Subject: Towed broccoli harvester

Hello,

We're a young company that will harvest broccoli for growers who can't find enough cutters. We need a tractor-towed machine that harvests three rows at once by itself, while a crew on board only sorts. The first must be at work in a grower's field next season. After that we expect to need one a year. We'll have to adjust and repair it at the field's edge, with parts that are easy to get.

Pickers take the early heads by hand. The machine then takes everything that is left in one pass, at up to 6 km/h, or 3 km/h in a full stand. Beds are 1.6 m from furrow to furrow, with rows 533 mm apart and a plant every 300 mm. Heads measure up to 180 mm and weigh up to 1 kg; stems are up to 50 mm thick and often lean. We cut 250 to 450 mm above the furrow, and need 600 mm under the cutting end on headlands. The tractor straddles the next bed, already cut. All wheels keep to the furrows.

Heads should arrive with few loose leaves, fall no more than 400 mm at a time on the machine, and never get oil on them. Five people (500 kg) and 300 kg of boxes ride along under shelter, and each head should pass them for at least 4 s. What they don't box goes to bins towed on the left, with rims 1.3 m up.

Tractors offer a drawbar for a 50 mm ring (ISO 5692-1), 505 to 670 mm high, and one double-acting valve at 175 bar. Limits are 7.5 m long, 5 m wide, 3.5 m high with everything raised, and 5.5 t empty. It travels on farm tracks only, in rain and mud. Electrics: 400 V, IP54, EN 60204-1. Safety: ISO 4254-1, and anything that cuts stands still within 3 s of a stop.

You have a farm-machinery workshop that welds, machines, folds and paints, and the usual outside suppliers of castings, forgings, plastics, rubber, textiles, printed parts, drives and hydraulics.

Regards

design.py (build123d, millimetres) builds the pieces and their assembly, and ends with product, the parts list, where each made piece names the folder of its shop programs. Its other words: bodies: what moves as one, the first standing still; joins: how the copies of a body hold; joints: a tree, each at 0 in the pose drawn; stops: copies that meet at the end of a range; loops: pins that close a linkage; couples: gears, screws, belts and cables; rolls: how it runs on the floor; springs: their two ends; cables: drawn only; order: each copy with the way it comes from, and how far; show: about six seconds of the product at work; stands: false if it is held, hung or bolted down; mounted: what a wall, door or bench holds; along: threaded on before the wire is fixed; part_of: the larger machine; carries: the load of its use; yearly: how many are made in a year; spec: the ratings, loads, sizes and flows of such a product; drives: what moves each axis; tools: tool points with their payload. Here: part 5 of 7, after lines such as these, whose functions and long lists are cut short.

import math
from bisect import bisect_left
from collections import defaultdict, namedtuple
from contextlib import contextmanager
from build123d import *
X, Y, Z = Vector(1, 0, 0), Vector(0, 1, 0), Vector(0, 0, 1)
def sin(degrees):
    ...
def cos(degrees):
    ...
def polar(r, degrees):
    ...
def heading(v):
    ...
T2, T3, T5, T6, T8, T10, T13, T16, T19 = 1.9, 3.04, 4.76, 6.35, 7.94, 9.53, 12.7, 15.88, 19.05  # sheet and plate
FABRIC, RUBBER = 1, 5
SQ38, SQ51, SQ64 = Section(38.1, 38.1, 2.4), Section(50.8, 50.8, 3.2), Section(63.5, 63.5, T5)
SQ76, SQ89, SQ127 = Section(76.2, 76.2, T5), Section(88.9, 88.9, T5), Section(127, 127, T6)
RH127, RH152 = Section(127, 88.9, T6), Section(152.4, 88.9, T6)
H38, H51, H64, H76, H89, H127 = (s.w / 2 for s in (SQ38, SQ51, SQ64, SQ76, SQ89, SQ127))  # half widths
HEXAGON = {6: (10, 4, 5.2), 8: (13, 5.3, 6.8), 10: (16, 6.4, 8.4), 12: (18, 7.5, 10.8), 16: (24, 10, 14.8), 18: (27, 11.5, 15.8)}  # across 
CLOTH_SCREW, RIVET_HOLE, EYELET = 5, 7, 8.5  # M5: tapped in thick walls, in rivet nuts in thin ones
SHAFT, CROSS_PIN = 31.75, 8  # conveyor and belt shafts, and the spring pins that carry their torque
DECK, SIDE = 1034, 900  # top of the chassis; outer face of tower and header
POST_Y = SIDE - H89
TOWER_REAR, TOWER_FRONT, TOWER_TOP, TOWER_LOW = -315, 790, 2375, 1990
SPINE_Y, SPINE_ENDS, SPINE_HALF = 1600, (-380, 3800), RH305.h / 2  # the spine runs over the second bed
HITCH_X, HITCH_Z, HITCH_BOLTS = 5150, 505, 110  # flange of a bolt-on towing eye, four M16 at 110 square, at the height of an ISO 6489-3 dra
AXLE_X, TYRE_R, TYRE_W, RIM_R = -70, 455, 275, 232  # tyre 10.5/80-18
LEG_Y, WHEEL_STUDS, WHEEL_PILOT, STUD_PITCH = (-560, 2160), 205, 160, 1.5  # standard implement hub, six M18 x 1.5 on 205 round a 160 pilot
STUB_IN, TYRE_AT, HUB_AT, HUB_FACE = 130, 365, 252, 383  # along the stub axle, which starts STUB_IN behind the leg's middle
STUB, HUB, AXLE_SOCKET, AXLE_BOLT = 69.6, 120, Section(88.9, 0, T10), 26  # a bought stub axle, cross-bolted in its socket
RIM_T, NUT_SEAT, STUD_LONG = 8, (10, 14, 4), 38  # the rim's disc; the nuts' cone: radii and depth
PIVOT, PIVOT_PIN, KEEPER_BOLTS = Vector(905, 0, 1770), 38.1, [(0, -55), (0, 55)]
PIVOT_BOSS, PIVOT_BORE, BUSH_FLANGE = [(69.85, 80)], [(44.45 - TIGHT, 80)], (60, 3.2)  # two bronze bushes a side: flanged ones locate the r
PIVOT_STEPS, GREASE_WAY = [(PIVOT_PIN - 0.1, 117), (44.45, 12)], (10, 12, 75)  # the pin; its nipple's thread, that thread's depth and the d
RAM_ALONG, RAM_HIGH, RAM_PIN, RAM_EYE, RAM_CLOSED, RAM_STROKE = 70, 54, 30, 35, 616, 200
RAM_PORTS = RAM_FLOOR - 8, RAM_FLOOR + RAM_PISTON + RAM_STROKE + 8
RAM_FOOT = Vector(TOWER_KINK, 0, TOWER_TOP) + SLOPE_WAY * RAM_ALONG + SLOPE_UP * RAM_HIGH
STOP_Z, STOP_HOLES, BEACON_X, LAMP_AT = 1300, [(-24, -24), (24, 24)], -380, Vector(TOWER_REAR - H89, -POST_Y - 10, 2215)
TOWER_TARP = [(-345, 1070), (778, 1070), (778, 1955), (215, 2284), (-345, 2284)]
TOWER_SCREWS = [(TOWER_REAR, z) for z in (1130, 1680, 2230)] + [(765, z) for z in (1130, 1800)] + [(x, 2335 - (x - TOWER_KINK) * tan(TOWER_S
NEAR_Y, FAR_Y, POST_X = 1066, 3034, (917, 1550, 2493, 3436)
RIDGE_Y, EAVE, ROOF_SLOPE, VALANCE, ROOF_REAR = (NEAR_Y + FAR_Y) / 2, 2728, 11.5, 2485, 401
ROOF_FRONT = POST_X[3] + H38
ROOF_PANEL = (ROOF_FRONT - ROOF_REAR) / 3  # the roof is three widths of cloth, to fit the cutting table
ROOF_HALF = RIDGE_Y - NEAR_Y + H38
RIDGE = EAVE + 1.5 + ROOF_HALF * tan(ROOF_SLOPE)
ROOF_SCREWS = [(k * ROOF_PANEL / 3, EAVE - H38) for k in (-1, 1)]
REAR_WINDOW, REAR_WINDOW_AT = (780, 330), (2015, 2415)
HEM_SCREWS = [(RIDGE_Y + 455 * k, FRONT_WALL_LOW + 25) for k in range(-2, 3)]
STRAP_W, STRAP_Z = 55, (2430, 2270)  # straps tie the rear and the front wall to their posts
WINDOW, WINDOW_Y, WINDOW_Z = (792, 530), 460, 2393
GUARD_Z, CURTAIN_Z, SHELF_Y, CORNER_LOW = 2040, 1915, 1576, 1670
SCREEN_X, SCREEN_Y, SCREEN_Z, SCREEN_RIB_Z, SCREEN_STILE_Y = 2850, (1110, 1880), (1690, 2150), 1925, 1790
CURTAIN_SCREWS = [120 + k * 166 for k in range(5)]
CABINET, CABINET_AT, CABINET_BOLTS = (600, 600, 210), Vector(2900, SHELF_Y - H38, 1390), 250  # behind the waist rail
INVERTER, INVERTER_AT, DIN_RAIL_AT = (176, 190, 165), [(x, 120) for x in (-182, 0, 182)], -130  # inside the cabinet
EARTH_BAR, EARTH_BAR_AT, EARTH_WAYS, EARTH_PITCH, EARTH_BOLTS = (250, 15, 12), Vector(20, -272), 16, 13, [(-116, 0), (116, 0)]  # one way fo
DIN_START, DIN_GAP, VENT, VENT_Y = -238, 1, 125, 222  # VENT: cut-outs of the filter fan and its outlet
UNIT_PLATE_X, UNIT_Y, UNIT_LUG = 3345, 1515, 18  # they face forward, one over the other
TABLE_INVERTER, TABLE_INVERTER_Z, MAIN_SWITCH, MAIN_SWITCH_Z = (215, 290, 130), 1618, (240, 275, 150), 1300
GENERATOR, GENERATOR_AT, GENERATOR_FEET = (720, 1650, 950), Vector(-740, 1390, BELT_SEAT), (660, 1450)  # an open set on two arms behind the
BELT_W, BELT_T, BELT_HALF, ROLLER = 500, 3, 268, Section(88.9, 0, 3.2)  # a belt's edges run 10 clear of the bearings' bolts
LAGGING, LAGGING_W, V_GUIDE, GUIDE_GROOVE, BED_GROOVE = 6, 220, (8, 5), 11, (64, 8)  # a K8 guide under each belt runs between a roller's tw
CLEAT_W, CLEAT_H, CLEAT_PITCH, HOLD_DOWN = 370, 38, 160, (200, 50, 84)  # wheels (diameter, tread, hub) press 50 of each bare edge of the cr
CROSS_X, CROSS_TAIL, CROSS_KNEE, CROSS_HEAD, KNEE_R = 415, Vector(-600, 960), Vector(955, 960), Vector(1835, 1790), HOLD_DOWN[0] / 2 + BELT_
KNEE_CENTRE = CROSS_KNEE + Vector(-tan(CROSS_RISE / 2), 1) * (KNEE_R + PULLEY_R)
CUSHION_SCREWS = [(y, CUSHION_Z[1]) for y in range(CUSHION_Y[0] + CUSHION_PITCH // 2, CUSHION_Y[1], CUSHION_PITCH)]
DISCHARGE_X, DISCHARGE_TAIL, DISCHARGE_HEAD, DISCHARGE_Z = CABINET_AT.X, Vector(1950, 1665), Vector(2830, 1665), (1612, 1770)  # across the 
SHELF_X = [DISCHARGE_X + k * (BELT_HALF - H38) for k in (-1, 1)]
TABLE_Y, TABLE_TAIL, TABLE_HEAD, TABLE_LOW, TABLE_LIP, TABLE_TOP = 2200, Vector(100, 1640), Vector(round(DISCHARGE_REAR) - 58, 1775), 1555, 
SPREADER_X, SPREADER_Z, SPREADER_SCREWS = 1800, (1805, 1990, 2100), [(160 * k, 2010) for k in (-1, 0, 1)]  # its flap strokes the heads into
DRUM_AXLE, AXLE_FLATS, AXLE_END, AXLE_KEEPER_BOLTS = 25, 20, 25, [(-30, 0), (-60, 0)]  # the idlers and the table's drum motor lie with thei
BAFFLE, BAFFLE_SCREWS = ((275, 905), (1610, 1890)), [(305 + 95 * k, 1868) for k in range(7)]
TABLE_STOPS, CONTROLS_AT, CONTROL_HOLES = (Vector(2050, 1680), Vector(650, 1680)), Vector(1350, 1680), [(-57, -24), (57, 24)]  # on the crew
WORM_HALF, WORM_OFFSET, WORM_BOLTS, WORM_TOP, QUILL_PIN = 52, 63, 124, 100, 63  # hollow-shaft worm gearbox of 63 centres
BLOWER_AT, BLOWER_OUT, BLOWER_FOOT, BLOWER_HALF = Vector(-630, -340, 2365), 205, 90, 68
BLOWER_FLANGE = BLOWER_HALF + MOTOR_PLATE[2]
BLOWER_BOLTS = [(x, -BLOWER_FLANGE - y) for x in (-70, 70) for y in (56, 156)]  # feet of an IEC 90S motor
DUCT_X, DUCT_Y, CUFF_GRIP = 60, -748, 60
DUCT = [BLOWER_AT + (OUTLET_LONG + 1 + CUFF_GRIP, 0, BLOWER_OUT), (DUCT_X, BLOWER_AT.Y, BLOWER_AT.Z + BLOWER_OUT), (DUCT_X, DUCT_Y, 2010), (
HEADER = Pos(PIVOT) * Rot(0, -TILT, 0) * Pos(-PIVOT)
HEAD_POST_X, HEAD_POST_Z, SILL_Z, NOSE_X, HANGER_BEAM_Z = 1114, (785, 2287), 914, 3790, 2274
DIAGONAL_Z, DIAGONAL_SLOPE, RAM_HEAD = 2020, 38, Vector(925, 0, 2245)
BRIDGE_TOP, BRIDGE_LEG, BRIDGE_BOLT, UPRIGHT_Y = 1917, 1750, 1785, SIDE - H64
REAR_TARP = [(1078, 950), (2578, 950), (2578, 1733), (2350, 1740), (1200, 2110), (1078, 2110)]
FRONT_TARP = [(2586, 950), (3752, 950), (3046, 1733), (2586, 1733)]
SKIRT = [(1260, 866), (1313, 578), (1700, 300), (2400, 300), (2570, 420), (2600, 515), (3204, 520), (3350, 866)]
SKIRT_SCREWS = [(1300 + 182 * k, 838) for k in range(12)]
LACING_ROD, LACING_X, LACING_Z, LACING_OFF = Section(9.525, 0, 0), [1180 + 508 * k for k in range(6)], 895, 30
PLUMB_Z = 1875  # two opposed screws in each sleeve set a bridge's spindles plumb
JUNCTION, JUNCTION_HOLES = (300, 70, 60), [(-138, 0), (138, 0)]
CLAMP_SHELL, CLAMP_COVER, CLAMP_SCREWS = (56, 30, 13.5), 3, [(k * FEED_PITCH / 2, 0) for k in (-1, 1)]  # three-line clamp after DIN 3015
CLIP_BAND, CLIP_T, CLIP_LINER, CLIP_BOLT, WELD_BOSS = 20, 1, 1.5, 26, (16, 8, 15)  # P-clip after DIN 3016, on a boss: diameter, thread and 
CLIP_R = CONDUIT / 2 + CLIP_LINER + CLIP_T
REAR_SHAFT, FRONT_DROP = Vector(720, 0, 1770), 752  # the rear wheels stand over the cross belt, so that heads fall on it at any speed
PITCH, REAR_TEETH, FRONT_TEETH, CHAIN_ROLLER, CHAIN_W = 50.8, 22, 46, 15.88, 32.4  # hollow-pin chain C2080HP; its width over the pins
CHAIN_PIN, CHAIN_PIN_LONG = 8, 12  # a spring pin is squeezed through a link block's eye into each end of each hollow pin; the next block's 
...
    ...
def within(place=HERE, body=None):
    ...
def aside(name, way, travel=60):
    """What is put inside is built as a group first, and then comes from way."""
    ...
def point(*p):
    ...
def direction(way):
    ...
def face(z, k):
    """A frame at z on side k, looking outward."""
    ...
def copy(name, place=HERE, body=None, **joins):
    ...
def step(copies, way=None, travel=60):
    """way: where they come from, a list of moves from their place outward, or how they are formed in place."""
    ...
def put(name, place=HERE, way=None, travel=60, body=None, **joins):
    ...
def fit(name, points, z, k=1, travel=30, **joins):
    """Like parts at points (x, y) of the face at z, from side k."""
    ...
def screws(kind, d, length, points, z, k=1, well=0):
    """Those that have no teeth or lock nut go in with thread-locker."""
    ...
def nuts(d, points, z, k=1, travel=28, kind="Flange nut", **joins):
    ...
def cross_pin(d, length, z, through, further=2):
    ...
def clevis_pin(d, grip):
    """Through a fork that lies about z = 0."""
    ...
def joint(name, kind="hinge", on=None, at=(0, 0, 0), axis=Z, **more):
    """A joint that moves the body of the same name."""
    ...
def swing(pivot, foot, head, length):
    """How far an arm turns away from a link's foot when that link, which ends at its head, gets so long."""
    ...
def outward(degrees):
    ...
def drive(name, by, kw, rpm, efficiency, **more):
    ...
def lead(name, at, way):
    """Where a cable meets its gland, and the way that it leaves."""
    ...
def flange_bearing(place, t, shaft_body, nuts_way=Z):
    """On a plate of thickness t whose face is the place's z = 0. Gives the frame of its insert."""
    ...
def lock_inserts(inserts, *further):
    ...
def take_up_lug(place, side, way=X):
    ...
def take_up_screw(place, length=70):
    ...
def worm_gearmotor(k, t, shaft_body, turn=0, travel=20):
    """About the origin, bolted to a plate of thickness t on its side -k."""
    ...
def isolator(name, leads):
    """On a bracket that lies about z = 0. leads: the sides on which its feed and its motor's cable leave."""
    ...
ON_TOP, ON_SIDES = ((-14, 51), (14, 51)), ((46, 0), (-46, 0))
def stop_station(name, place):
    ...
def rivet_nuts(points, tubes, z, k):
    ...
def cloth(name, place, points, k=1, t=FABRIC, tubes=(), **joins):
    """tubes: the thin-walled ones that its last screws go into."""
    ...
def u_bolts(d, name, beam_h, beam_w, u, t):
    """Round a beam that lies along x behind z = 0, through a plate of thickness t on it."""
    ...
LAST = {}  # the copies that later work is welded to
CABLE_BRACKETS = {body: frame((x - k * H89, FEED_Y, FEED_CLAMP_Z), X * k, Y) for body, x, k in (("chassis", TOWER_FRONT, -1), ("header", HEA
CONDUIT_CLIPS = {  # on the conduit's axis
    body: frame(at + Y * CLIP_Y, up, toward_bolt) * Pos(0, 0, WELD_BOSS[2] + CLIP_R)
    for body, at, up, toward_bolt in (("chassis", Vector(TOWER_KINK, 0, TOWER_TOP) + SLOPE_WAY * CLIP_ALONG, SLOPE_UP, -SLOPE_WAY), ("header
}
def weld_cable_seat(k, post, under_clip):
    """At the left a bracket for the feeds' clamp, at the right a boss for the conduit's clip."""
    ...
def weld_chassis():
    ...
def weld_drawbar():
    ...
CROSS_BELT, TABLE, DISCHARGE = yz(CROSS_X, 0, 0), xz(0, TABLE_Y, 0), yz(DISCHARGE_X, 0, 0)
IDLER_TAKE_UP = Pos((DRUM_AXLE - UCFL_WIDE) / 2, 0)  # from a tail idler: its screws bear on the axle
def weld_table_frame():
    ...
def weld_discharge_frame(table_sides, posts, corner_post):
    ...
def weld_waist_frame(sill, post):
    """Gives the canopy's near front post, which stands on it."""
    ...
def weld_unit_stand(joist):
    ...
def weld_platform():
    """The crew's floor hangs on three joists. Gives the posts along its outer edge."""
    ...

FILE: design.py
def weld_deck():
    spine = LAST["spine"]
    near_sill = put("Near sill", seat(NEAR_SILL), X, weld=LAST["beam"])
    joists = [put("Near joist", Pos(x, 0) * seat(NEAR_JOIST), Z, 90, weld=(near_sill, spine)) for x in POST_X[1:]]
    weld_unit_stand(joists[-1])
    rearmost, *far = weld_platform()
    table_sides = weld_table_frame()
    near = [put("Canopy post", Pos(x, NEAR_Y) * seat(CANOPY_POST), Z, weld=near_sill) for x in POST_X[:3]]
    near.append(weld_waist_frame(near_sill, near[2]))
    guard = put("Guard panel", xz(POST_X[0], NEAR_Y + H38 + T2 / 2, DECK), Y, weld=near[:3])
    put("Table stay", seat(TABLE_STAY), [Z * -300, X * 200], weld=(guard, table_sides[1]))
    rails = [put("Roof rail", Pos(0, y) * seat(ROOF_RAIL), Z, weld=posts) for y, posts in ((NEAR_Y, near), (FAR_Y, [rearmost, *far]))]
    far.append(put("Corner post", seat(CORNER_POST), -Z, weld=rails[1]))
    halves = [(x, k, rail) for x in (ROOF_REAR + H38, *POST_X) for k, rail in enumerate(rails)]
    rafters = [put("Rafter", Pos(x, RIDGE_Y) * Rot(0, 0, 180 * k) * seat(RAFTER), Z, weld=rail) for x, k, rail in halves]
    put("Roof rail", Pos(0, RIDGE_Y, roof_z(RIDGE_Y + H38) - EAVE) * seat(ROOF_RAIL), Z, weld=rafters)
    wall_post = put("Wall post", seat(WALL_POST), -X, weld=(spine, rafters[2]))
    hanger = put("Wall hanger", seat(WALL_HANGER), -X, weld=rafters[3])
    hem = put("Hem rail", seat(HEM_RAIL), X, weld=(near[3], far[3]))
    put("Short rail", seat(SHORT_RAIL), -Y, weld=near[:2])
    curtain_rails = [put("Curtain rail", Pos(POST_X[k], FAR_Y, CURTAIN_Z) * seat(LONG_RAIL), Y, weld=far[k : k + 2]) for k in (1, 2)]
    LAST.update(curtain_rails=curtain_rails, roof_rails=rails, rear_posts=[near[0]] * 2 + [wall_post] * 2 + [hanger] * 2, front_posts=[near[3]] * 2 + [far[3]] * 2 + [hem] * len(HEM_SCREWS))
    posts = [put("Shelf post", Pos(x, 0) * seat(SHELF_POST), Z, 1900, weld=spine) for x in SHELF_X]
    weld_discharge_frame(table_sides, posts, far[3])
    posts = [put("Screen post", Pos(0, y) * seat(SCREEN_POST), Z, weld=under) for y, under in ((NEAR_Y + SQ38.w + T2, (near_sill, guard)), (SPINE_Y, spine))]
    rail = put("Screen rail", seat(SCREEN_RAIL), Z, weld=posts)
    screen = put("Screen", yz(SCREEN_X + H38 + T2 / 2, sum(SCREEN_Y) / 2, sum(SCREEN_Z) / 2 + 10), X, 20, weld=(posts[1], rail))
    for name, run in (("Screen rib", SCREEN_RIB), ("Screen stile", SCREEN_STILE), ("Screen knee", SCREEN_KNEE)):
        put(name, seat(run), X, weld=screen)


# ---------------------------------------------------------------- ground wheels, belts, blower, electrics and canopy
AXLES = [frame((AXLE_X, y - k * STUB_IN, TYRE_R), Y * k, X * -k) for k, y in zip((-1, 1), LEG_Y)]
RAM_FORK = RAM_EYE / 2 + 0.5 + T13 / 2
RAM_GRIP, LINK_GRIP = 2 * RAM_FORK + T13 + 0.2, LINK_FORK + 0.2


def fit_ground_wheel(name, place, encoder):
    with within(place):
        if encoder:
            put("Encoder head", Pos(0, 0, STUB_IN + H127 + T13), Z)
            screws("Cap screw", 6, 16, ENCODER_HOLES, STUB_IN + H127 + T13 + 5)
        joint(name, axis=Z if encoder else -Z)
        with aside(f"{name} axle", Z, 230):
            _, hub = step([copy("Stub axle"), copy("Wheel hub", body=name)])
            if encoder:
                put("Encoder ring", Pos(0, 0, HUB_AT + 1), -Z, 270, name, glue=hub)
        with within(frame((0, 0, AXLE_BOLT), X)):
            screws("Bolt", 16, 120, [(0, 0)], AXLE_SOCKET.w / 2)
            nuts(16, [(0, 0)], -AXLE_SOCKET.w / 2, -1, 35, "Lock nut")
        with within(body=name):
            step([copy("Rim", Pos(0, 0, TYRE_AT)), copy("Tyre", Pos(0, 0, TYRE_AT))], Z, 200)
            fit("Wheel nut", circle_of(6, WHEEL_STUDS, 0), HUB_FACE + RIM_T, travel=40)


def fit_head_roller(name, at):
    """Between a belt's two sides, with its gearmotor on the side -z. Gives a band of its lagging."""
    with within(Pos(at)):
        joint(name, axis=-Z)
        insert = flange_bearing(face(BELT_HALF + T6, 1), T6, name, [Z * 17, Y * 80])
        axis = frame((0, 0, 0), -Z, Y)  # z to the drive's side
        with aside(f"{name} drum", Y, 200), within(axis, name):
            tube = put("Roller tube", Pos(0, 0, -BELT_W / 2))
            for k in (-1, 1):
                put("Roller end", Pos(0, 0, k * (BELT_W / 2 - ROLLER_PIN)), Z * k, weld=tube)
            bands = [put("Roller lagging", face(GUIDE_GROOVE / 2, k), Z * k, BELT_W / 2, glue=tube) for k in (-1, 1)]
        with within(Pos(0, 0, -BELT_HALF - T6 - WORM_HALF) * Rot(0, 180, 0)):
            worm_gearmotor(1, T6, name, 90, 420)
        with within(axis, name):
            shaft = put("Head shaft", Pos(0, 0, -ROLLER_SHAFT_END), Z, 820)
            cross_pin(CROSS_PIN, 85, ROLLER_PIN - BELT_W / 2, shaft)
            with reached_by(X * -150):
                cross_pin(CROSS_PIN, 45, BELT_HALF + T6 + WORM_HALF + QUILL_PIN, shaft)
            lock_inserts([insert])
        with within(face(BELT_HALF + T6 + 2 * WORM_HALF, -1)):
            with reached_by(X * -150):
                put("Shaft cover", HERE, Z, 40)
            screws("Flange bolt", 8, 12, square(WORM_BOLTS), T2)
    return bands[0]


def fit_tail_idler(name, at, edge):
    """It comes through the gates from above (1) or below (-1). Gives its shell."""
    with within(Pos(at)):
        _, shell = step([copy("Idler axle"), copy("Idler shell", body=joint(name, axis=-Z))], [X * (DRUM_AXLE + 1.5), Y * edge * 220])
        for k in (-1, 1):
            take_up_screw(IDLER_TAKE_UP * face(BELT_HALF + T6, k))
    return shell


def fit_kept_drum(name, kind, at, edge):
    """It goes into the forks, and two keepers hold it there. Gives its axle and its shell."""
    with within(Pos(at)):
        drum = step([copy(f"{kind} axle", Rot(0, 0, 90)), copy(f"{kind} shell", body=joint(name, axis=-Z))], Y * edge, 220)
        for k in (-1, 1):
            with within(face(BELT_HALF + T6, k)), reached_by(Z * 150):
                put("Axle keeper", Pos(0, 0, T5 / 2), Z, 22)
                screws("Flange bolt", 8, 12, AXLE_KEEPER_BOLTS, T5)
    return drum


def wind_belt(name, belt, at, head, **idlers):
    band = put(belt, Pos(at), "wound")
    COUPLES.extend({"follows": f"{name} {end}", "drive": f"{name} head", "between": [shell, head], "belt": band} for end, shell in idlers.items())
    return band


def fit_belts():
    with within(TABLE):
        drum = fit_kept_drum("table head", "Drum motor", TABLE_HEAD, 1)
        wind_belt("table", "Table belt", TABLE_TAIL, drum[1], tail=fit_tail_idler("table tail", TABLE_TAIL, -1))
        drive("table head", drum, 0.18, 70, 0.92)
        lead("table head", TABLE_HEAD + Z * (BELT_HALF + AXLE_END), Z)
        crew_side = lambda at: Pos(at - Z * (BELT_HALF + T6)) * Rot(0, 180, 0)
        for n, at in enumerate(TABLE_STOPS):
            stop_station(f"table stop {n}", crew_side(at))
        with within(crew_side(CONTROLS_AT)):
            step([copy("Control station")] + [copy(f"{name} button", Pos(x, 0, STOP_DEEP)) for name, x in (("Start", -34), ("Halt", 0), ("Reset", 34))], Z, 20)
            screws("Cap screw", 5, 12, CONTROL_HOLES, 6, well=STOP_DEEP)
            lead("controls", (0, -34, 20), -Y)
    with within(CROSS_BELT):
        drum = fit_head_roller("cross belt head", CROSS_HEAD)
        band = wind_belt("cross belt", "Cross belt", CROSS_TAIL, drum, tail=fit_tail_idler("cross belt tail", CROSS_TAIL, 1), knee=fit_kept_drum("cross belt knee", "Idler", CROSS_KNEE, -1)[1])
        for k, side in ((-1, "rear"), (1, "front")):
            name = joint(f"{side} hold-down wheel", at=KNEE_CENTRE + Z * k * (BELT_HALF - HOLD_DOWN[2] / 2), axis=-Z)
            with within(Pos(KNEE_CENTRE) * face(HOLD_DOWN[2] / 2 - BELT_HALF, -k)):
                _, wheel = step([copy("Hold-down axle"), copy("Hold-down wheel", body=name)], polar(1, -55 * k), 400)
                with reached_by(Z * 150):
                    screws("Bolt", 16, 120, [(0, 0)], HOLD_DOWN[2] / 2)
                    nuts(16, [(0, 0)], -HOLD_DOWN[2] / 2 - T6, -1, 33, "Lock nut")
            COUPLES.append({"follows": name, "drive": "cross belt head", "between": [wheel, drum], "belt": band, "crossed": True})


def fit_discharge_belt():
    with within(DISCHARGE):
        wind_belt("discharge", "Discharge belt", DISCHARGE_TAIL, fit_head_roller("discharge head", DISCHARGE_HEAD), tail=fit_tail_idler("discharge tail", DISCHARGE_TAIL, -1))


def fit_rubbers():
    first = CUSHION_SCREWS[0]
    cloth("Cushion", yz(CUSHION_RAIL.a.X + H38 + RUBBER / 2, *first), shifted(CUSHION_SCREWS, first), t=RUBBER, tubes=[LAST["cushion_rail"]] * len(CUSHION_SCREWS))
    with reached_by(X * 250):
        cloth("Spreader flap", yz(SPREADER_X + (T5 + RUBBER) / 2, TABLE_Y, SPREADER_Z[1]), shifted(SPREADER_SCREWS, (0, SPREADER_Z[1])), t=RUBBER)


def fit_blower():
    with within(xz(*BLOWER_AT)):
        casing, _, motor, wheel = step([copy("Blower casing"), copy("Blower plate", Pos(0, 0, BLOWER_HALF)), copy("Blower motor", Pos(0, 0, BLOWER_FLANGE)), copy("Blower impeller", body=joint("blower", axis=-Z))], Y)
        drive("blower", [motor, wheel], 1.5, 2850, 1)
        lead("blower", (-56, 100, BLOWER_FLANGE + 131), -X)
    with within(Pos(BLOWER_AT)):
        for x, y in BLOWER_BOLTS:
            put("Flange nut M8", Pos(x, y, 12 - BLOWER_FOOT), X * x, 40)
        screws("Flange bolt", 8, 30, BLOWER_BOLTS, -BLOWER_FOOT - T6, -1)
    clip = put("Hose clip", frame(Vector(DUCT[-1]) - Y * 8, -Y, Z), -Y, 40)
    step([copy("Air duct", Pos(DUCT[0]), clamp=(LAST["manifold"], clip)), copy("Duct sleeve", frame(DUCT[0] - X * CUFF_GRIP, X), clamp=casing)], "threaded")


DIN_MODULES = {  # count, width, height, depth
    "Contactor": (2, 55, 122, 120), "Inverter breaker": (1, 54, 85, 75), "Motor starter": (2, 45, 160, 110), "Cutter brake": (1, 45, 73, 120),
    "Control breaker": (1, 36, 85, 75), "Power supply": (1, 40, 125, 114), "Safety relay": (1, 22.5, 99, 114), "Controller": (1, 90, 100, 75),
}


def fill_cabinet():
    """Four bolts through the mounting plate and the back wall, bedded in sealant, are the studs that it hangs by."""
    cabinet = put("Cabinet")
    with aside("mounting plate", Z, 280):
        put("Mounting plate", Pos(0, 0, BOARD_Z - T5 / 2))
        screws("Bolt", 8, 70, CABINET_HOLES, BOARD_Z)
        nuts(8, CABINET_HOLES, BOARD_Z - T5, -1, 70)
    for x, y in INVERTER_AT:
        TERMINALS[put("Inverter", Pos(x, y, BOARD_Z), Z, 220)] = Vector(x, y, BOARD_Z), INVERTER[1]
        screws("Cap screw", 5, 10, [(x, y + k * 104) for k in (-1, 1)], BOARD_Z + 4)
    rail = put("DIN rail", Pos(0, DIN_RAIL_AT, BOARD_Z), Z, 220)
    screws("Cap screw", 5, 8, [(k * 250, DIN_RAIL_AT) for k in (-1, 1)], BOARD_Z + 1)
    with within(Pos(EARTH_BAR_AT + Z * BOARD_Z)):
        put("Earth bar", HERE, Z, 220)
        screws("Flange bolt", 6, 20, EARTH_BOLTS, EARTH_BAR[2])
    x = DIN_START
    for name, (count, w, h, _) in DIN_MODULES.items():
        for _ in range(count):
            at = Vector(x + w / 2, DIN_RAIL_AT, BOARD_Z)
            TERMINALS[put(name, Pos(at), Z, 220, snap=rail)] = at, h
            x += w + DIN_GAP
    put("Filter fan", VENTS[0], -X, 80, snap=cabinet)
    put("Exit filter", VENTS[1], X, snap=cabinet)
    put("Cabinet cover", Pos(0, 0, CABINET[2] + T2 / 2), Z, 20)
    screws("Button screw", 6, 12, COVER_HOLES, CABINET[2] + T2)


def fit_units():
    on_plate = lambda z: yz(UNIT_PLATE_X + T6 / 2, UNIT_Y, z)
    with within(on_plate(MAIN_SWITCH_Z)):
        step([copy("Main switch"), copy("Main switch knob", Pos(35, 85, MAIN_SWITCH[2])), copy("Cab plug", Pos(CAB_PLUG_AT))], Z, 140)
        screws("Cap screw", 5, 10, unit_screws(MAIN_SWITCH), 4)
        for name, x in (("supply", -100), ("switched supply", -20), ("cab socket", -45)):
            lead(name, (x, -MAIN_SWITCH[1] / 2, 35), -Y)
        lead("cab plug", CAB_PLUG_AT + (0, -CAB_PLUG_LONG, 28), -Y)
    with within(on_plate(TABLE_INVERTER_Z)):
        step([copy("Table inverter"), copy("Inverter keypad", Pos(0, 42, TABLE_INVERTER[2]))], Z, 140)
        screws("Cap screw", 5, 10, unit_screws(TABLE_INVERTER), 4)
        for name, x in (("feed", -45), ("table", 0), ("discharge", 45)):
            lead(f"table inverter {name}", (x, TABLE_INVERTER[1] / 2, 35), Y)


def fit_electrics():
    with within(Pos(GENERATOR_AT)):
        put("Generator", HERE, Z)
        screws("Bolt", 12, 160, rectangle(*GENERATOR_FEET), -RH127.w, -1)
        nuts(12, rectangle(*GENERATOR_FEET), 8)
    with within(xz(*CABINET_AT)):
        with aside("cabinet", [Z * 60, X * -760, Y * 1900]):  # down between two rafters, then forward under the screen
            fill_cabinet()
        nuts(8, CABINET_HOLES, -SQ38.w, -1)
    fit_units()
    with within(Pos(BEACON_X, -POST_Y, TOWER_TOP)):
        step([copy("Beacon base"), copy("Beacon lens", Pos(0, 0, 34))], Z, 20)
    put("Tail lamp", frame(LAMP_AT, -X, Z), -X, 20)
    stop_station("tower stop", xz(TOWER_FRONT, -SIDE, STOP_Z))


def fit_towing_eye():
    with within(yz(HITCH_X + T19 + T10, SPINE_Y, HITCH_Z)):
        put("Towing eye", HERE, Z)
        screws("Bolt", 16, 35, square(HITCH_BOLTS), T10)

def fit_canopy():
    for name, x, rail in zip(("Curtain", "Outlet curtain"), POST_X[1:3], LAST["curtain_rails"]):
        cloth(name, xz(x, FAR_Y - H38 - RUBBER / 2, CURTAIN_Z), [(s, 0) for s in CURTAIN_SCREWS], t=RUBBER, tubes=[rail] * len(CURTAIN_SCREWS))
    corner = BAFFLE[0][0], BAFFLE[1][0]
    cloth("Baffle", xz(corner[0], BAFFLE_RAIL.a.Y - H38 - RUBBER / 2, corner[1]), shifted(BAFFLE_SCREWS, corner), t=RUBBER, tubes=[LAST["baffle_rail"]] * len(BAFFLE_SCREWS))
    rear_wall = cloth("Rear wall", yz(POST_X[0] - H38 - FABRIC / 2, RIDGE_Y, RIDGE), REAR_WALL_HOLES, -1, tubes=LAST["rear_posts"])
    put("Rear window", yz(POST_X[0] - H38 + FABRIC / 2, *REAR_WINDOW_AT), X, sew=rear_wall)
    panels = []
    for n in range(3):
        x = ROOF_REAR + ROOF_PANEL * (n + 0.5)
        with within(xz(x, RIDGE_Y, 0)):
            for k, rail in zip((1, -1), LAST["roof_rails"]):
                rivet_nuts(ROOF_SCREWS, [rail] * 2, k * ROOF_HALF, k)
        panels.append(put("Roof panel", frame((x, RIDGE_Y, RIDGE), Z, Y), Z, 300, sew=panels[-1:]))
        with within(xz(x, RIDGE_Y, 0)):
            for k in (-1, 1):
                screws("Washer screw", CLOTH_SCREW, 12, ROOF_SCREWS, k * (ROOF_HALF + FABRIC), k)
    put("Rear gable", yz(ROOF_REAR - FABRIC / 2, RIDGE_Y, RIDGE), -X, sew=panels[0])
    wall = cloth("Front wall", yz(ROOF_FRONT + FABRIC / 2, RIDGE_Y, RIDGE), FRONT_WALL_HOLES, tubes=LAST["front_posts"], sew=panels[-1])
    for k in (-1, 1):
        put("Window", yz(ROOF_FRONT - FABRIC / 2, RIDGE_Y + k * WINDOW_Y, WINDOW_Z), -X, sew=wall)
    for k, x, z, sheet in zip((-1, 1), POST_X[::3], STRAP_Z, (rear_wall, wall)):
        put("Wall strap", frame((x, NEAR_Y, z), X * k, Y), X * -k, sew=sheet)
    cloth("Tower tarp", xz(TOWER_TARP[0][0], -SIDE - FABRIC / 2, TOWER_TARP[0][1]), shifted(TOWER_SCREWS, TOWER_TARP[0]))


# ---------------------------------------------------------------- the header's frame, MIG welded
def weld_header():
    beam = put("Hanger beam", seat(HANGER_BEAM))
    sills = []
    for k in (-1, 1):
        end = put("Beam end", xz(HEAD_POST_X, k * (POST_Y - H89 - T6 / 2), HANGER_BEAM_Z), Y * k, weld=beam)
        with within(Pos(0, k * POST_Y)):
            post = put("Header post", seat(HEADER_POST), Y * k, weld=end)
            put("Post cap", Pos(HEAD_POST_X, 0, HEAD_POST_Z[1] + T3 / 2), Z, weld=post)
            sills.append(put("Header sill", seat(HEADER_SILL), X, weld=post))
            put("Post rib", xz(HEAD_POST_X + H89, 0, PIVOT.Z), X, weld=post)
            arm = put("Pivot arm", xz(*PIVOT), -X, weld=post)
            LAST["boss", k] = put("Pivot boss", xz(*PIVOT) * Pos(0, 0, -long(PIVOT_BOSS) / 2), -Y, weld=arm)
            for j in (-1, 1):
                put("Ram arm", xz(*(RAM_HEAD + Y * j * RAM_FORK)), -X, weld=post)
        weld_cable_seat(k, post, post)
        uprights = [put("Upright", Pos(x, k * UPRIGHT_Y) * seat(UPRIGHT), Z, weld=sills[-1]) for x in BRIDGE_X]
        with within(Pos(0, k * (SIDE - H51))):
            rail = put("Rear rail", seat(REAR_RAIL), Y * k, weld=post)
            kink = put("Kink rail", seat(KINK_RAIL), Y * k, weld=(rail, uprights[0]))
            middle = put("Middle rail", seat(MIDDLE_RAIL), Y * k, weld=uprights)
            nose_rail = put("Nose rail", seat(NOSE_RAIL), Y * k, weld=(uprights[1], sills[-1]))
            LAST["Rear tarp", k], LAST["Front tarp", k] = (rail, rail, kink), (middle, nose_rail, nose_rail)
        put("Header diagonal", Pos(0, k * POST_Y) * seat(HEADER_DIAGONAL), Y * k, 100, weld=(post, sills[-1]))
        put("Skirt bar", Pos(0, k * (SKIRT_Y - T6 / 2)) * seat(SKIRT_BAR), -Z, weld=sills[-1])
        lugs = [put("Lacing lug", frame((x, k * (SIDE + LACING_OFF), LACING_Z), X * k, -Z), Y * k, weld=sills[-1]) for x in LACING_X]
        put("Lacing rod", frame((LACING_X[0] - 10, k * (SIDE + LACING_OFF), LACING_Z), X), X, 2600, weld=lugs)
    nose = put("Nose beam", seat(NOSE_BEAM), X, weld=sills)
    for k in (-1, 1):
        put("Post cap", xz(NOSE_X, k * (SIDE - T3 / 2), SILL_Z), Y * k, weld=nose)
    put("Beam bracket", CENTRE_SWITCH, Z, weld=beam)
    for k in (-1, 1):
        with within(xz(PIVOT.X, k * POST_Y, PIVOT.Z)):
            for j in (-1, 1):
                put("Pivot bush" if k > 0 else "Flanged bush", face(long(PIVOT_BOSS) / 2 - 38.1, j), Z * j, press=LAST["boss", k])


CENTRE_SWITCH = xz(HEAD_POST_X, 30, HANGER_BEAM_Z + RH152.w / 2 + ISOLATOR_HIGH)
SKIRT_Y = SIDE - 2 * T5


# ---------------------------------------------------------------- a row: frame, cams, wheels, chain and fingers. z = -u
def fit_conveyor_wheel(name, sprocket, phase, turn):
    with aside(name, -Z):
        hub = put("Conveyor hub", Rot(0, 0, turn) * Pos(0, 0, SPROCKET_T / 2 - CONVEYOR_HUB[0][1]))
        return put(sprocket, Rot(0, 0, phase), -Z, weld=hub)


def fit_row_side(row, z, k, rear, front):
    """A side plate with its two bearings and its cams; its outer face is at z."""
    loop, slide = row.build.loop, Rot(0, 0, take_up_turn(row.build.loop))
    side = put(f"{row.build.name} row side", Pos(0, 0, k * (z - T6 / 2)))
    take_up_lug(slide * face(z, k), side)
    fit("Long rail boss" if k > 0 else "Short rail boss", lower_ties(loop), k * (z - T6), -k, weld=side)
    with within(Location(loop.far, row.build.yoke_angle)):
        nuts(10, YOKE_BOLTS, k * (z - T6), -k, kind="Weld nut", weld=side)
    put("Take-up plate", slide * Pos(0, 0, k * (z + T5 / 2)), Z * k)
    inserts = [flange_bearing(slide * face(z + T5, k), T5 + T6, rear), flange_bearing(Pos(loop.far) * face(z, k), T6, front)]
    take_up_screw(slide * face(z, k), 100)
    wedges = [("Front opening cam", Location(loop.far, FRONT_WEDGE_AXIS), FRONT_WEDGE_SCREWS), ("Rear opening cam", slide, REAR_WEDGE_SCREWS)]
    closers = [(f"{row.build.name} closing cam", HERE, cam_screws(loop)), ("Tail cam", slide, TAIL_CAM_SCREWS)]
    for (name, place, points), (outside, length) in zip(wedges if k > 0 else closers, ((z, 20), (z + T5, 25))):
        with within(place):
            put(name, face(-WEDGE_U, -1) if k > 0 else Pos(0, 0, CAM_T / 2 - CAM_U), Z * -k)
            screws("Washer screw", 6, length, points, k * outside, k)
    return inserts


def fit_row_web(name, build):
    loop, (middle, _) = build.loop, web_span(build.loop)
    with aside(name, -Z), within(Pos(0, 0, WEDGE_U - WEB_HALF)):
        web = put(f"{build.name} row web", frame(middle, polar(1, heading(loop.far) - 90), -Z))
        for k in (-1, 1):
            nuts(10, web_bolts(loop), k * (WEB_HALF - T2), -k, kind="Weld nut", weld=web)
    screws("Bolt", 10, 25, web_bolts(loop), WEDGE_U + T6)


def fit_strips(build):
    """They would cover the blocks' pins, and go in under the followers afterwards."""
    for place in strip_places(build.loop):
        with within(place):
            put(f"{build.name} closing strip", Pos(0, 0, -CAM_U - T6 - STRIP_T / 2), [Y * -15, Z * -100])
            screws("Washer screw", 6, 16, strip_screws(build.loop), -CAM_U - T6 - STRIP_T, -1)


def fit_links(row, chain, on_rear_wheel):
    """A block with its two combs on every link that is, or is not, on the rear wheel. Each laps its neighbour, and is pinned through its eyes."""
    loop, pins, blocks = row.build.loop, row.build.loop.pins(), {}
    free, loaded = 0, len(pins) - 28  # behind the rear wheel, between the opening and the closing cam; the lower run's middle
    links = [k for k in reversed(range(len(pins))) if on_rear_wheel == (loop.station(k - 0.5)[0] == 0)]
    for k in sorted(links, key=lambda k: abs(k - len(pins) / 2)) if on_rear_wheel else links:
        a, b, angle, normal = pins[k], pins[(k + 1) % len(pins)], opening(loop, k), loop.station(k)[1]
        past_yoke = normal - row.build.yoke_angle
        way, bare = [Z * 700] if -20 < past_yoke < -5 else [Z * 12, X * -400] if -5 < past_yoke < 20 else [Z * 75, Y * 450], -1
        if on_rear_wheel:  # from behind, between the hangers
            way, bare = [Z * 75, Vector(-sin(normal), 0, -cos(normal)) * 400 if normal % 360 < 180 and k != free else Z * 40], 1 if k > len(pins) / 2 else -1
        eyes = (free, free + 1) if k == free else () if k == free + 1 else (k,)  # the last block drops in between two others
        with within(Location((a + b) / 2, heading(b - a)) * Rot(-90, 0, 0)):
            with aside(f"{row.name} link {k}", [X * (4 if bare > 0 or k == free else -2.8)] + way):
                block = blocks[k] = put("Link block")
                combs = []
                for turn, name in ((0, f"{row.name} fingers"), (180, f"{row.name} facing fingers")):
                    with within(Rot(0, 0, turn) * Pos(0, FINGER_U, FINGER_V)):
                        body = joint(name, axis=X, range=[0, OPEN], holds_by="load") if k == free else None
                        combs.append(put("Finger comb", Rot(-angle, 0, 0), Y, 20, body))
                step([copy("Comb pin", frame((BLOCK_MIDDLE, j * FINGER_U, FINGER_V), X), press=block, linked=[comb] * (k != free)) for j, comb in zip((1, -1), combs)], X, 2 * BLOCK_HALF + 2)
            for n in eyes:
                for j in (-1, 1):  # where cams cover them, the pins come down past the bare link, and along the cheek
                    out = [Y * j * (CHAIN_PIN_LONG - 1.5), X * -PITCH / 4] if bare < 0 else [Y * j * 19, Z * -13, Y * j * -7, X * 90] if angle > OPEN - 5 else [Y * j * (CHAIN_PIN_LONG + 1), X * 90]
                    place = frame(((n - k - 0.5) * PITCH, j * (CHEEK_OUT - CHAIN_PIN_LONG / 2), 0), Y)
                    put("Chain pin", place, [*out, Z * 70] * (k != free) + [Y * j * 110], press=(chain, blocks[n]))
            if k == loaded:
                TOOLS.append({"on": block, "at": point(0, 0, FINGER_V + TINE_R), "payload_kg": 7})  # a row's heads
        if k == free:
            COUPLES.append({"follows": name, "drive": f"{row.name} fingers", "ratio": 1, "between": combs[::-1]})


def fit_rails(build):
    """They slide in from behind, under the blocks' ledges, while the rear wheel is still bare."""
    loop, ties = build.loop, lower_ties(build.loop)
    down = polar(1, loop.low)
    for k in (-1, 1):
        put(f"{build.name} chain rail", frame((ties[0] + ties[1]) / 2 - down * TIE_V, Z * k, down), polar(1, loop.low - 90), round(rail_length(loop)) + 400)
    screws("Bolt", 12, 160, ties, WEDGE_U + T6)
    nuts(12, ties, -CAM_U - T6, -1)


def fit_yoke(name, build):
    with aside(name, X, 200):
        cross_bar = put("Yoke bar", Pos(build.yoke_reach, 0) * seat(YOKE_BAR))
        for k, stub, run in ((1, "Short yoke stub", SHORT_YOKE_STUB), (-1, "Long yoke stub", LONG_YOKE_STUB)):
            with within(face(0, k)):
                leg = put(f"{build.name} yoke leg", seat(OUTER_YOKE_LEG), Y, weld=cross_bar)
                put("Yoke foot", Pos(0, 0, run.a.Z - T10 / 2), -X, weld=put(stub, seat(run), Y, weld=leg))
        put(f"{build.name} yoke lug", Pos(yoke_eye(build)), Y, weld=cross_bar)
    for k, u in ((1, WEDGE_U), (-1, CAM_U)):
        screws("Bolt", 10, 25, YOKE_BOLTS, k * (u + T6 + T10), k)


def fit_chain_guard(row):
    """It goes on and comes off the finished machine."""
    build, points = row.build, guard_screws(row.build)
    side, rise, off = -row.drive_side, heading(build.drive.far), 400
    cap_way = [X * -off, polar(off * (cos(rise) - 1), -side * rise), polar(1300, side * (90 - rise))]  # off the chain, back over the cross belt, and up
    parts = [("Guard cap", CAP_ENDS, -1, points[:2], cap_way), (f"{build.name} chain guard", tray_ends(build), 1, points[2:], [Z * 26, X * 450])]
    with within(Pos(0, row.y) * xz(*REAR_SHAFT) * Rot(0, 0, rise) * face(0, side)):
        for name, ends, k, pair, way in parts:
            with aside(f"{row.name} row {name.lower()}", way):
                channel = put(name, Pos(sum(ends) / 2, 0) * Rot(0, 0, -90))
                put("Guard end", yz(ends[k > 0] + k * T2 / 2, 0, sum(GUARD_U) / 2), X * k, weld=channel)
            step([copy("Flange bolt M6x12", Pos(p + Z * GUARD_U[1])) for p in pair], [Z * 14, X * 600])


def fit_row(row):
    build, loop, s = row.build, row.build.loop, -row.drive_side
    tilt, rear, front, motor = (f"{row.name} {part}" for part in ("row", "conveyor", "front wheel", "drive"))
    box, (rear_turn, box_turn) = build.drive.far, map(build.drive.phase, (0, 1))
    box_turn -= round(((box_turn + 45) % 90 - 45) * DRIVE_TEETH / 360) * 360 / DRIVE_TEETH  # whole teeth, so that the pin passes between the gearbox's bolts
    rear_turn -= round((rear_turn % 360 - 180) * DRIVE_TEETH / 360) * 360 / DRIVE_TEETH  # and so that the rear shaft's pins are driven from behind
    joint(tilt, range=[outward(swing(REAR_SHAFT, LINK_FOOT, link_head(build), LINK + stroke)) for stroke in LINK_RANGE])
    joint(rear, on=tilt, axis=-Z)
    joint(front, on=tilt, at=loop.far, axis=-Z)
    joint(motor, at=box, axis=-Z)
    with within(body=tilt):
        inserts = fit_row_side(row, WEDGE_U + T6, 1, rear, front)
        fit_row_web(f"{tilt} web", build)
        screws("Bolt", 12, 160, upper_ties(loop), WEDGE_U + T6)
        fit("Long spacer", upper_ties(loop), WEDGE_U, -1, 160)
        fit("Guide bush", upper_ties(loop), GUIDE_GAP / 2, -1, 80)
        put(f"{build.name} chain guide", HERE, -Z, 80)
        fit("Short spacer", upper_ties(loop), -GUIDE_GAP / 2, -1, 80)
        fit("Rail sleeve", lower_ties(loop), RAIL_U, -1, 80)
        with within(body=rear):
            rear_wheel = fit_conveyor_wheel(f"{rear} wheel", "Rear wheel", loop.phase(0), rear_turn)
        with within(Pos(loop.far), front):
            front_wheel = fit_conveyor_wheel(front, "Front wheel", loop.phase(1), 0)
        with aside(f"{tilt} cam side", -Z):
            inserts = list(zip(inserts, fit_row_side(row, CAM_U + T6, -1, rear, front)))
        nuts(12, upper_ties(loop), -CAM_U - T6, -1)
        screws("Bolt", 10, 25, web_bolts(loop), -CAM_U - T6, -1)
        with within(Pos(loop.far) * face(0, -1), front):
            cross_pin(CROSS_PIN, 60, -CONVEYOR_PIN_U, put("Front shaft", Pos(0, 0, FRONT_SHAFT_U[0]), -Z, 240))
            lock_inserts(inserts[1])
        chain = put(f"{build.name} finger chain", HERE, "wound")
        with within(Location(loop.far, build.yoke_angle)):
            fit_yoke(f"{tilt} yoke", build)
        fit_links(row, chain, on_rear_wheel=False)
        fit_strips(build)
        fit_rails(build)
    with aside(f"{tilt} hanger", Y, 300):
        clamp = put("Hanger clamp", Pos(CLAMP_X, CLAMP_Z - T10 / 2) * Rot(90, 0, 0))
        hanger, _ = (put(name, Pos(0, 0, k * (HANGER_U + T10 / 2)), -Y, weld=clamp) for name, k in ((f"{build.name} drive hanger", s), ("Idle hanger", -s)))
        with within(Rot(0, 0, heading(box)) * face(0, s)):
            step([copy("Guard post", Pos(p) * face(T2 - GUARD_U[1], -1), weld=hanger) for p in guard_screws(build)], Z, 20)
        outer_inserts = [flange_bearing(face(-HANGER_U, k), T10, rear) for k in (-1, 1)]
        with within(Pos(box)):
            with within(Pos(0, 0, s * (HANGER_U - WORM_HALF))):
                worm_gearmotor(-s, T10, motor, box_turn)
                if build is OUTER:
                    with within(face(WORM_HALF + T5 / 2, -s)):
                        put("Switch plate", HERE, Z, 20)
                        screws("Flange bolt", 8, 20, square(WORM_BOLTS)[2:], T5 / 2)
                        with within(Pos(SWITCH_AT, 0) * Rot(0, 0, 90 + 90 * s)):  # glands up
                            isolator(motor, ON_TOP)
    sprockets = []
    for name, body, at, turn, start in (("Rear shaft", rear, Vector(0, 0), rear_turn, REAR_SHAFT_U[0]), ("Drive shaft", motor, box, box_turn, STUB_SHAFT_U)):
        with within(Location(at, turn) * face(0, s), body):
            shaft = put(name, Pos(0, 0, start), Z, 500)
            sprockets.append(put("Drive sprocket", face(-CHAIN_U, -1), Z))
            cross_pin(CROSS_PIN, 60, DRIVE_PIN_U, shaft, 70 if body == motor else 2)
            if body == motor:
                cross_pin(CROSS_PIN, 45, HANGER_U - WORM_HALF - QUILL_PIN, shaft)
        if body == rear:  # beside the chain, while the wheel is still bare
            put("Spring pin 8x60", frame(Z * CONVEYOR_PIN_U, polar(1, turn)), polar(1, turn), 240, rear, press=shaft)
    with within(body=rear):
        lock_inserts([*inserts[0], *outer_inserts], Y * 40, loop.far * 0.2)
    with within(body=tilt):
        fit_links(row, chain, on_rear_wheel=True)
    drive_chain = put(f"{build.name} drive chain", Pos(0, 0, s * CHAIN_U), "wound")
    COUPLES.append({"follows": rear, "drive": motor, "between": sprockets, "belt": drive_chain})
    COUPLES.append({"follows": front, "drive": rear, "between": [front_wheel, rear_wheel], "belt": chain})


def hang_row(row):
    """Under the hanger beam; the turnbuckle from the nose beam sets its front."""
    with within(Pos(0, row.y)):
        with aside(f"{row.name} row", -Z, 300), within(xz(*REAR_SHAFT)):
            fit_row(row)
        with within(frame((HEAD_POST_X, 0, HANGER_BEAM_Z - RH152.w / 2), -Z, Y)):
            u_bolts(12, "Hanger U-bolt", RH152.w, RH152.h, CLAMP_U, T10)
        with aside(f"{row.name} nose clamp", Z, 150):
            clamp = put("Nose clamp", yz(NOSE_X - H89 - T10 / 2, 0, SILL_Z))
            put("Nose lug", xz(*LINK_FOOT), X, weld=clamp)
        with within(frame((NOSE_X - H89, 0, SILL_Z), -X, Y)):
            u_bolts(12, "Nose U-bolt", SQ89.w, SQ89.w, NOSE_CLAMP_U, T10)
        with within(Pos(LINK_FOOT) * Rot(0, 90 - row.build.link_lean, 0)):
            foot, upper = joint(f"{row.name} link foot", axis=Y, range=[-11, 6]), f"{row.name} link"
            top = Pos(0, 0, LINK) * Rot(0, 180, 0)
            screw, barrel = copy("Link lower screw", body=foot), copy("Link barrel", top, upper)
            step([copy("Link clevis", body=foot), screw, barrel, copy("Link upper screw", top, upper), copy("Link lock nut", top * Pos(0, 0, LINK_BARREL[1] - 12), upper), copy("Link clevis", top, upper)], X, 80)
            joint(upper, "slide", foot, (0, 0, LINK_SCREW), range=list(LINK_RANGE), holds_by=[barrel, screw])
            LOOPS.append({"between": [upper, f"{row.name} row"], "at": point(0, 0, LINK), "axis": direction(Y)})
            for body, z in ((foot, 0), (upper, LINK)):
                with within(xz(0, 0, z), body):
                    clevis_pin(LINK_PIN, LINK_GRIP)


# ---------------------------------------------------------------- bridges with the alignment wheels and cutters
def fit_spindle(name, kind, turn, box_way):
    """On its float plate, about x = y = 0."""
    joint(name, axis=Z * turn)
    with aside(f"{name} spindle", -Z, 60):
        top = put("Top housing", Pos(0, 0, TOP_HOUSING_Z))
        put("Spindle flange", Pos(0, 0, FLOAT_Z - T10 / 2), Z, weld=top)
        tube = put("Spindle tube", Pos(0, 0, TUBE_Z), -Z, weld=top)
        low = put("Low housing", Pos(0, 0, SPINDLE_LOW), -Z, weld=tube)
        with aside(f"{name} shaft", Z, 1600):
            shaft = put("Spindle shaft", Pos(0, 0, SHAFT_Z), body=name)
            with within(Pos(0, 0, TOP_BEARING_Z)):
                step([copy("Spindle bearing outer", press=top), copy("Spindle bearing inner", body=name, press=shaft)], Z, 120)
            with within(body=name):
                put("Coupling", Pos(0, 0, COUPLING_Z), Z)
                cross_pin(CROSS_PIN, 40, COUPLING_Z + COUPLING_PIN, shaft)
        with within(Pos(0, 0, LOW_BEARING_Z)):
            step([copy("Spindle bearing outer"), copy("Spindle bearing inner", body=name, press=shaft)], -Z, 120)
        put("Spindle seal", Pos(0, 0, SPINDLE_LOW), -Z, press=low)
    with within(Pos(0, 0, FLOAT_TOP)):
        size, head, output = GEARMOTOR[kind], copy(f"{kind} gear head"), copy(f"{kind} motor shaft", body=name)
        with within(Pos(0, 0, size.head) * Rot(0, 0, box_way)):
            step([head, output, copy(f"{kind} motor")], Z, 70)
            lead(name, (-size.box / 2 - 16, size.d / 2 + 18, size.length - size.hood - size.box / 2 - 4), -X)
    for hole in circle_of(4, SPINDLE_BOLTS):
        screws("Flange bolt", 8, 40, [hole], FLOAT_Z - T10, -1)
    put("Anti-wrap collar", Pos(0, 0, TOP_HOUSING_Z + long(NECK)), -Z, 1500)
    with within(Pos(0, 0, TOP_HOUSING_Z)):
        put("Collar neck", HERE, -Z, 1500)
        with within(NECK_GRUB):
            screws("Set screw", 10, 12, [(0, 0)], 12)
    if kind == "Cutter":
        drive(name, [head, output], 1.5, 407, 0.96)
    else:
        drive(name, [head, output], 0.55, 86, 0.94)
    DISCS.append((name, kind, shaft, Bench.base))


DISCS, SHROUDS, LUGS_X = [], [], (SADDLE_BEAM.a.X - T13 / 2, SADDLE_BEAM.b.X + T13 / 2)


def fit_disc(name, kind, shaft):
    hub, disc_z, t = ("Cutter hub", CUTTER_Z, T3) if kind == "Cutter" else ("Alignment hub", WHEEL_Z, T5)
    put(hub, Pos(0, 0, disc_z - t), -Z)
    put(f"Spring pin {CROSS_PIN}x40", frame(Z * HUB_PIN_Z, X), [X * 150, Z * -250], press=shaft)
    if kind == "Cutter":
        put("Cutter disc", Pos(0, 0, disc_z - t / 2), -Z, 15)
    else:
        with aside(f"{name} rim", -Z, 70):
            disc = put("Alignment disc", Pos(0, 0, disc_z - t / 2))
            with within(Pos(0, 0, disc_z + 8)):
                rim = put("Alignment rim", Pos(0, 0, -WHEEL_H), -Z, weld=disc)
                for z in range(0, WHEEL_H, TREAD_PLY):
                    put("Alignment tread", Pos(0, 0, -z - TREAD_PLY / 2), -Z, 70, glue=rim)
    screws("Flange bolt", 8, 16, circle_of(4, DISC_BOLTS), disc_z - t, -1)


def fit_shroud(name, k):
    """Slides up onto a cutter's low housing; k is the side that it covers."""
    low, turn = SHROUD_Z[1] + 3 - long(SHROUD_BOSS), Rot(0, 0, -sum(SHROUD_SCREWS[1]) if k < 0 else 0)
    with aside(name, -Z, 115):
        boss = put("Shroud boss", Pos(0, 0, low) * turn)
        top = put("Shroud top", Pos(0, 0, SHROUD_Z[1] - T5 / 2) * face(0, k), Z, weld=boss)
        cone = []
        for n in range(SHROUD_SEGMENTS):
            cone.append(put("Shroud cone", Pos(0, 0, SHROUD_Z[0]) * Rot(0, 0, min(k * a for a in SHROUD_ARC) + n * SEGMENT_ARC), -Z, weld=[top, *cone[-1:]]))
        put("Shroud band", Pos(0, 0, APRON_LOW) * Rot(0, 0, min(k * a for a in APRON_ARC)), -Z, weld=cone)
    for grub in SHROUD_GRUBS:
        with within(Pos(0, 0, low) * turn * grub):
            screws("Set screw", 10, 12, [(0, 0)], 12)

def fit_float(row, k):
    """A hinged, boxed and ribbed plate with one alignment wheel, and on one side the cutter; a spring holds it down on its stop nut."""
    name, cutter = f"{row.name} {'right' if k < 0 else 'left'}", k == row.cutter_side
    body, stud, top = f"{name} float", [(STUD_AT[0], k * STUD_AT[1])], FLOAT_TOP
    spindles = [(f"{name} wheel", "Wheel", WHEEL_SPINDLE, -1), (f"{row.name} cutter", "Cutter", CUTTER_SPINDLE, -k)][: 1 + cutter]
    switches = [frame((at.X, k * at.Y + j * (ISOLATOR_OFF[kind] + T5 / 2), top + ISOLATOR_HIGH), Y * j, X * -j) for _, kind, at, j in spindles]
    screws("Bolt", 12, 140, stud, BRIDGE_TOP, -1)
    nuts(12, stud, FLOAT_Z - HEXAGON[12][2] - 12 / 2, travel=130, kind="Thin nut")
    (stop,) = nuts(12, stud, FLOAT_Z - HEXAGON[12][2], travel=130, kind="Nut")
    with aside(body, Z, 120), within(body=body):
        base = put("Cutter float" if cutter else "Wheel float", face(k * (FLOAT_Z + T16 / 2), k))
        box = put("Float beam", Pos(0, k * FLOAT_BOX_U) * seat(FLOAT_BEAM), Z, weld=base)
        eyes = [frame((x, k * FLOAT_HINGE[0], HINGE_Z), X * k, Y * k) for x in (FLOAT_X[0] + T13 / 2, FLOAT_X[1] - T13 / 2)]
        rib, ear = (put(end, eye, Z, weld=(base, box)) for end, eye in zip(("Float rib", "Float ear"), eyes))
        if cutter:
            put("Tail rib", xz(0, k * TAIL_RIB_U, top), Z, weld=(base, rib))
            put("Side rib", xz(0, k * SIDE_RIB_U, top), Z, weld=base)
        for place in switches:
            put("Isolator bracket", place, Z, weld=base)
        for end, eye, way in zip((rib, ear), eyes, (-X, X)):
            put("Hinge bush", eye * Pos(0, 0, -T13 / 2), way, 20, press=end)
    with within(Pos(0, k * FLOAT_HINGE[0], HINGE_Z)):
        put("Hinge pin", frame(((sum(FLOAT_X) - HINGE_PIN_LONG) / 2, 0, 0), X), X, 340)
        fit("Set screw M6x10", [(x, 0) for x in LUGS_X], HINGE_PIN / 2 + 10, travel=12)
    joint(body, at=(0, k * FLOAT_HINGE[0], HINGE_Z), axis=X * k, range=[0, round(FLOAT_ANGLE, 2)])
    (spring,) = fit("Float spring", stud, top, travel=100)
    put("Spring cap", Pos(*stud[0], top + SPRING_FITTED + SPRING_CAP[0][1]) * face(0, -1), Z, 100)
    nuts(12, stud, top + SPRING_FITTED + SPRING_CAP[0][1], kind="Lock nut")
    SPRINGS.append({"copy": spring, "from": [body, point(*stud[0], top)], "to": ["header", point(*stud[0], top + SPRING_FITTED)]})
    STOPS.append({"joint": body, "at": 0, "between": [base, stop]})
    with within(body=body):
        for (spindle, kind, at, j), place in zip(spindles, switches):
            with within(Pos(at.X, k * at.Y)):
                fit_spindle(spindle, kind, -k, -90 * j)
                if kind == "Cutter" and row.build is OUTER:
                    SHROUDS.append((f"{spindle} shroud", k, body, Bench.base))
            with within(place):
                isolator(spindle, ON_SIDES)


def fit_bridge(build):
    x = spindle_x(build) - BRIDGE_BACK
    with aside(f"{build.name.lower()} bridge", Z, 200), within(Pos(x, 0)):
        beam = put("Bridge beam", seat(BRIDGE_BEAM))
        for k in (-1, 1):
            sleeve = put("Bridge sleeve", Pos(0, k * UPRIGHT_Y) * seat(BRIDGE_SLEEVE), Y * k, weld=beam)
            put("Sleeve cap", Pos(0, k * UPRIGHT_Y, BRIDGE_TOP - T3 / 2), Z, weld=sleeve)  # flush, so that a saddle slides over it
            with within(yz(0, k * UPRIGHT_Y, PLUMB_Z)):
                for j in (-1, 1):
                    nuts(10, [(0, 0)], j * H76, j, kind="Weld nut", weld=sleeve)
        if build is OUTER:
            with within(yz(H76, 0, BRIDGE_TOP - H76)):
                put("Junction box", HERE, Z)
                screws("Cap screw", 5, 12, JUNCTION_HOLES, 6)
        for row in (row for row in ROWS if row.build is build):
            with within(Pos(BRIDGE_BACK, row.y)):
                with aside(f"{row.name} saddle", Z):
                    saddle = put("Saddle", Pos(0, 0, BRIDGE_TOP + T13 / 2))
                    box = put("Saddle beam", seat(SADDLE_BEAM), Z, weld=saddle)
                    for lug_x in LUGS_X:
                        put("Saddle lug", yz(lug_x, 0, HINGE_Z), Z, 80, weld=(saddle, box))
                with within(frame((-BRIDGE_BACK, 0, BRIDGE_TOP), Z, Y)):
                    for u in SADDLE_BOLT_U:
                        u_bolts(10, "Saddle U-bolt", SQ76.w, SQ76.w, u, T13)
                for k in (-1, 1):
                    fit_float(row, k)
    for k in (-1, 1):
        with within(xz(x, k * UPRIGHT_Y, BRIDGE_BOLT)):
            screws("Bolt", 16, 100, [(0, 0)], -k * H76, -k)
            nuts(16, [(0, 0)], k * H76, k, kind="Lock nut")  # a pin in shear: its nut is only snug
        with within(yz(x, k * UPRIGHT_Y, PLUMB_Z)):
            for j in (-1, 1):
                nuts(10, [(0, 0)], j * (H76 + 8), j, kind="Thin nut")
                screws("Bolt", 10, 25, [(0, 0)], j * (H64 + 25), j)


def fit_header_covers():
    for k in (-1, 1):
        for name, outline, points in (("Rear tarp", REAR_TARP, REAR_TARP_SCREWS), ("Front tarp", FRONT_TARP, FRONT_TARP_SCREWS)):
            cloth(name, xz(outline[0][0], k * (SIDE + FABRIC / 2), outline[0][1]), shifted(points, outline[0]), -k, tubes=LAST[name, k])
        with within(xz(0, k * (SKIRT_Y + RUBBER / 2), 0)):
            put("Skirt", Pos(*SKIRT[0]), Z * -k, 10)
            screws("Washer screw", 6, 14, SKIRT_SCREWS, -k * RUBBER / 2, -k)


# ---------------------------------------------------------------- the lift
LIFT = [round(-swing(PIVOT, RAM_FOOT, (HEADER * Pos(RAM_HEAD)).position, RAM_CLOSED + stroke), 1) for stroke in (RAM_STROKE, 0)]


def fit_lift():
    joint("header", at=PIVOT, axis=-Y, range=LIFT)
    way = (HEADER * Pos(RAM_HEAD)).position - RAM_FOOT
    for k, side in ((-1, "right"), (1, "left")):
        with within(frame(PIVOT + Y * k * POST_Y, Y * k, X * -k)):
            with aside(f"{side} pivot pin", Z, 120):
                pin = put("Pivot pin", Pos(0, 0, H89 + T13 - PIVOT_STEPS[0][1]))
                put("Pin keeper", Pos(0, 0, H89 + T13 + T8 / 2), Z, weld=pin)
            screws("Bolt", 12, 20, KEEPER_BOLTS, H89 + T13 + T8)
            put("Grease nipple", Pos(0, 0, H89 + T13 + PIVOT_STEPS[1][1]), Z, 10)
        with within(frame(RAM_FOOT + Y * k * POST_Y, way, way.cross(Y))):
            barrel = joint(f"{side} ram barrel", axis=Y, range=[-6, 1])
            rod = joint(f"{side} ram", "slide", barrel, range=[round(RAM_CLOSED - way.length, 1), round(RAM_CLOSED + RAM_STROKE - way.length, 1)])
            ram = step([copy("Ram barrel", body=barrel), copy("Ram rod", Pos(0, 0, way.length), rod)], X, 80)
            with within(body=barrel):
                for port, z in zip(("down", "up"), RAM_PORTS):
                    lead(f"{side} ram {port}", (52, 0, z), X)
            LOOPS.append({"between": [rod, "header"], "at": point(0, 0, way.length), "axis": direction(Y)})
            for body, z in (("chassis", 0), ("header", way.length)):
                with within(frame((0, 0, z), Y * -k, X), body):
                    clevis_pin(RAM_PIN, RAM_GRIP)
        if k < 0:
            DRIVES.append({"joint": "header", "by": ram, "rated": 28000, "peak": 32000, "speed": 6, "brake": True})


def clamp_cables():
    """The feeds are laid between the shells, and the conduit into its clip, at the marks that give each loop its length."""
    with within(CABLE_BRACKETS[Bench.body] * Pos(0, 0, CLAMP_SHELL[2])):
        for k in (-1, 1):
            put("Cable clamp shell", face(0, k), Z)
        put("Cable clamp cover", Pos(0, 0, CLAMP_SHELL[2] + CLAMP_COVER / 2), Z)
        screws("Cap screw", 6, 40, CLAMP_SCREWS, CLAMP_SHELL[2] + CLAMP_COVER)
    with within(CONDUIT_CLIPS[Bench.body]):
        step([copy("Conduit clip"), copy("Conduit clip liner", xz(0, CLIP_BAND / 2, 0))], Z)
        screws("Flange bolt", 8, 12, [(CLIP_BOLT, 0)], 2 * CLIP_T - CLIP_R)


weld_chassis()
weld_drawbar()
weld_deck()
for name, place in zip(("right ground wheel", "left ground wheel"), AXLES):
    fit_ground_wheel(name, place, encoder=place is AXLES[0])
fit_towing_eye()
fit_belts()
fit_discharge_belt()
fit_rubbers()
fit_blower()
fit_electrics()
with aside("header", X, 400), within(HEADER, "header"):
    weld_header()
    with within(CENTRE_SWITCH):
        isolator("centre drive", ON_TOP[::-1])
    for row in ROWS:
        hang_row(row)
    for build in (CENTRE, OUTER):
        fit_bridge(build)
    for name, k, body, place in SHROUDS:
        with within(HEADER.inverse() * place, body):
            fit_shroud(name, k)
    for name, kind, shaft, place in sorted(DISCS, key=lambda disc: disc[1]):
        with within(HEADER.inverse() * place, name):
            fit_disc(name, kind, shaft)
    fit_header_covers()
fit_lift()
clamp_cables()
with within(HEADER, "header"):
    clamp_cables()
    for row in ROWS:
        fit_chain_guard(row)
fit_canopy()


# ================================================================ materials, finishes and bought parts
FRAME, STEEL, BLUE, BLACK, BRIGHT = "structural steel S355", "mild steel S235", "#14449a paint", "#1c1c1e paint", "steel"
MADE = [  # all other made pieces are FRAME in BLUE two-pack paint
    (STEEL, BLUE, "Screen, Guard panel, Outer chain guard, Centre chain guard, Guard cap, Guard end, Guard post, Tail board, Deflector, Short toe board, Long toe board, Post cap, Sleeve cap, Air manifold, Manifold cap, Belt bed, Incline bed, End sheet, Spreader, Lacing rod"),
    (STEEL, "zinc steel", "Guide bush, Spring cap, Short spacer, Long spacer, Rail sleeve, Mounting plate, Roller tube, Roller end"),
    (STEEL, BLACK, "Shroud band, Alignment disc, Alignment rim, Short rail boss, Long rail boss, Outer row web, Centre row web, Hose mast, Chute"),
    (STEEL, "white paint", "Stand panel"),
    (STEEL, "#9a9c9e paint", "Box deck, Far floor"),
    (STEEL, "#f0ac10 paint", "Shroud cone, Shroud top, Shroud boss"),
    (FRAME, "zinc steel", "Pivot pin, Pin keeper, Hinge pin, Coupling, Cutter hub, Alignment hub"),
    (FRAME, BLACK, "Top housing, Spindle flange, Spindle tube, Low housing, Outer row side, Centre row side, Take-up plate, Front wheel, Rear wheel, Conveyor hub"),
    (STEEL, "#8a1f1a paint", "Collar neck"),
    ("stainless steel 304", "stainless steel", "Outer chain rail, Centre chain rail"),
    ("steel C45", BRIGHT, "Front shaft, Rear shaft, Drive shaft, Roller shaft, Head shaft, Spindle shaft"),
    ("wear steel 450 HB", BRIGHT, "Cutter disc"),
    ("spring steel", "blackened steel", "Float spring"),
    ("PA6", "#1c2fa6 plastic", "Finger comb"),
    ("HDPE", "#e8d51c plastic", "Anti-wrap collar"),
    ("HDPE", "#202020 plastic", "Front opening cam, Rear opening cam"),
    ("acetal (POM)", "#202020 plastic", "Link block, Outer closing cam, Centre closing cam, Tail cam, Outer closing strip, Centre closing strip, Outer chain guide, Centre chain guide"),
    ("fabric", "white plastic", "Roof panel, Front wall, Rear gable, Rear wall, Wall strap, Tower tarp, Rear tarp, Front tarp"),  # PVC-coated polyester
    ("PET", "clear", "Window, Rear window"),
    ("rubber", "#4c4846 rubber", "Skirt, Baffle"),
    ("rubber", "#1c3c78 rubber", "Spreader flap"),
    ("rubber", "black rubber", "Cushion, Curtain, Outlet curtain, Roller lagging"),
    ("foam", "black rubber", "Alignment tread"),
]
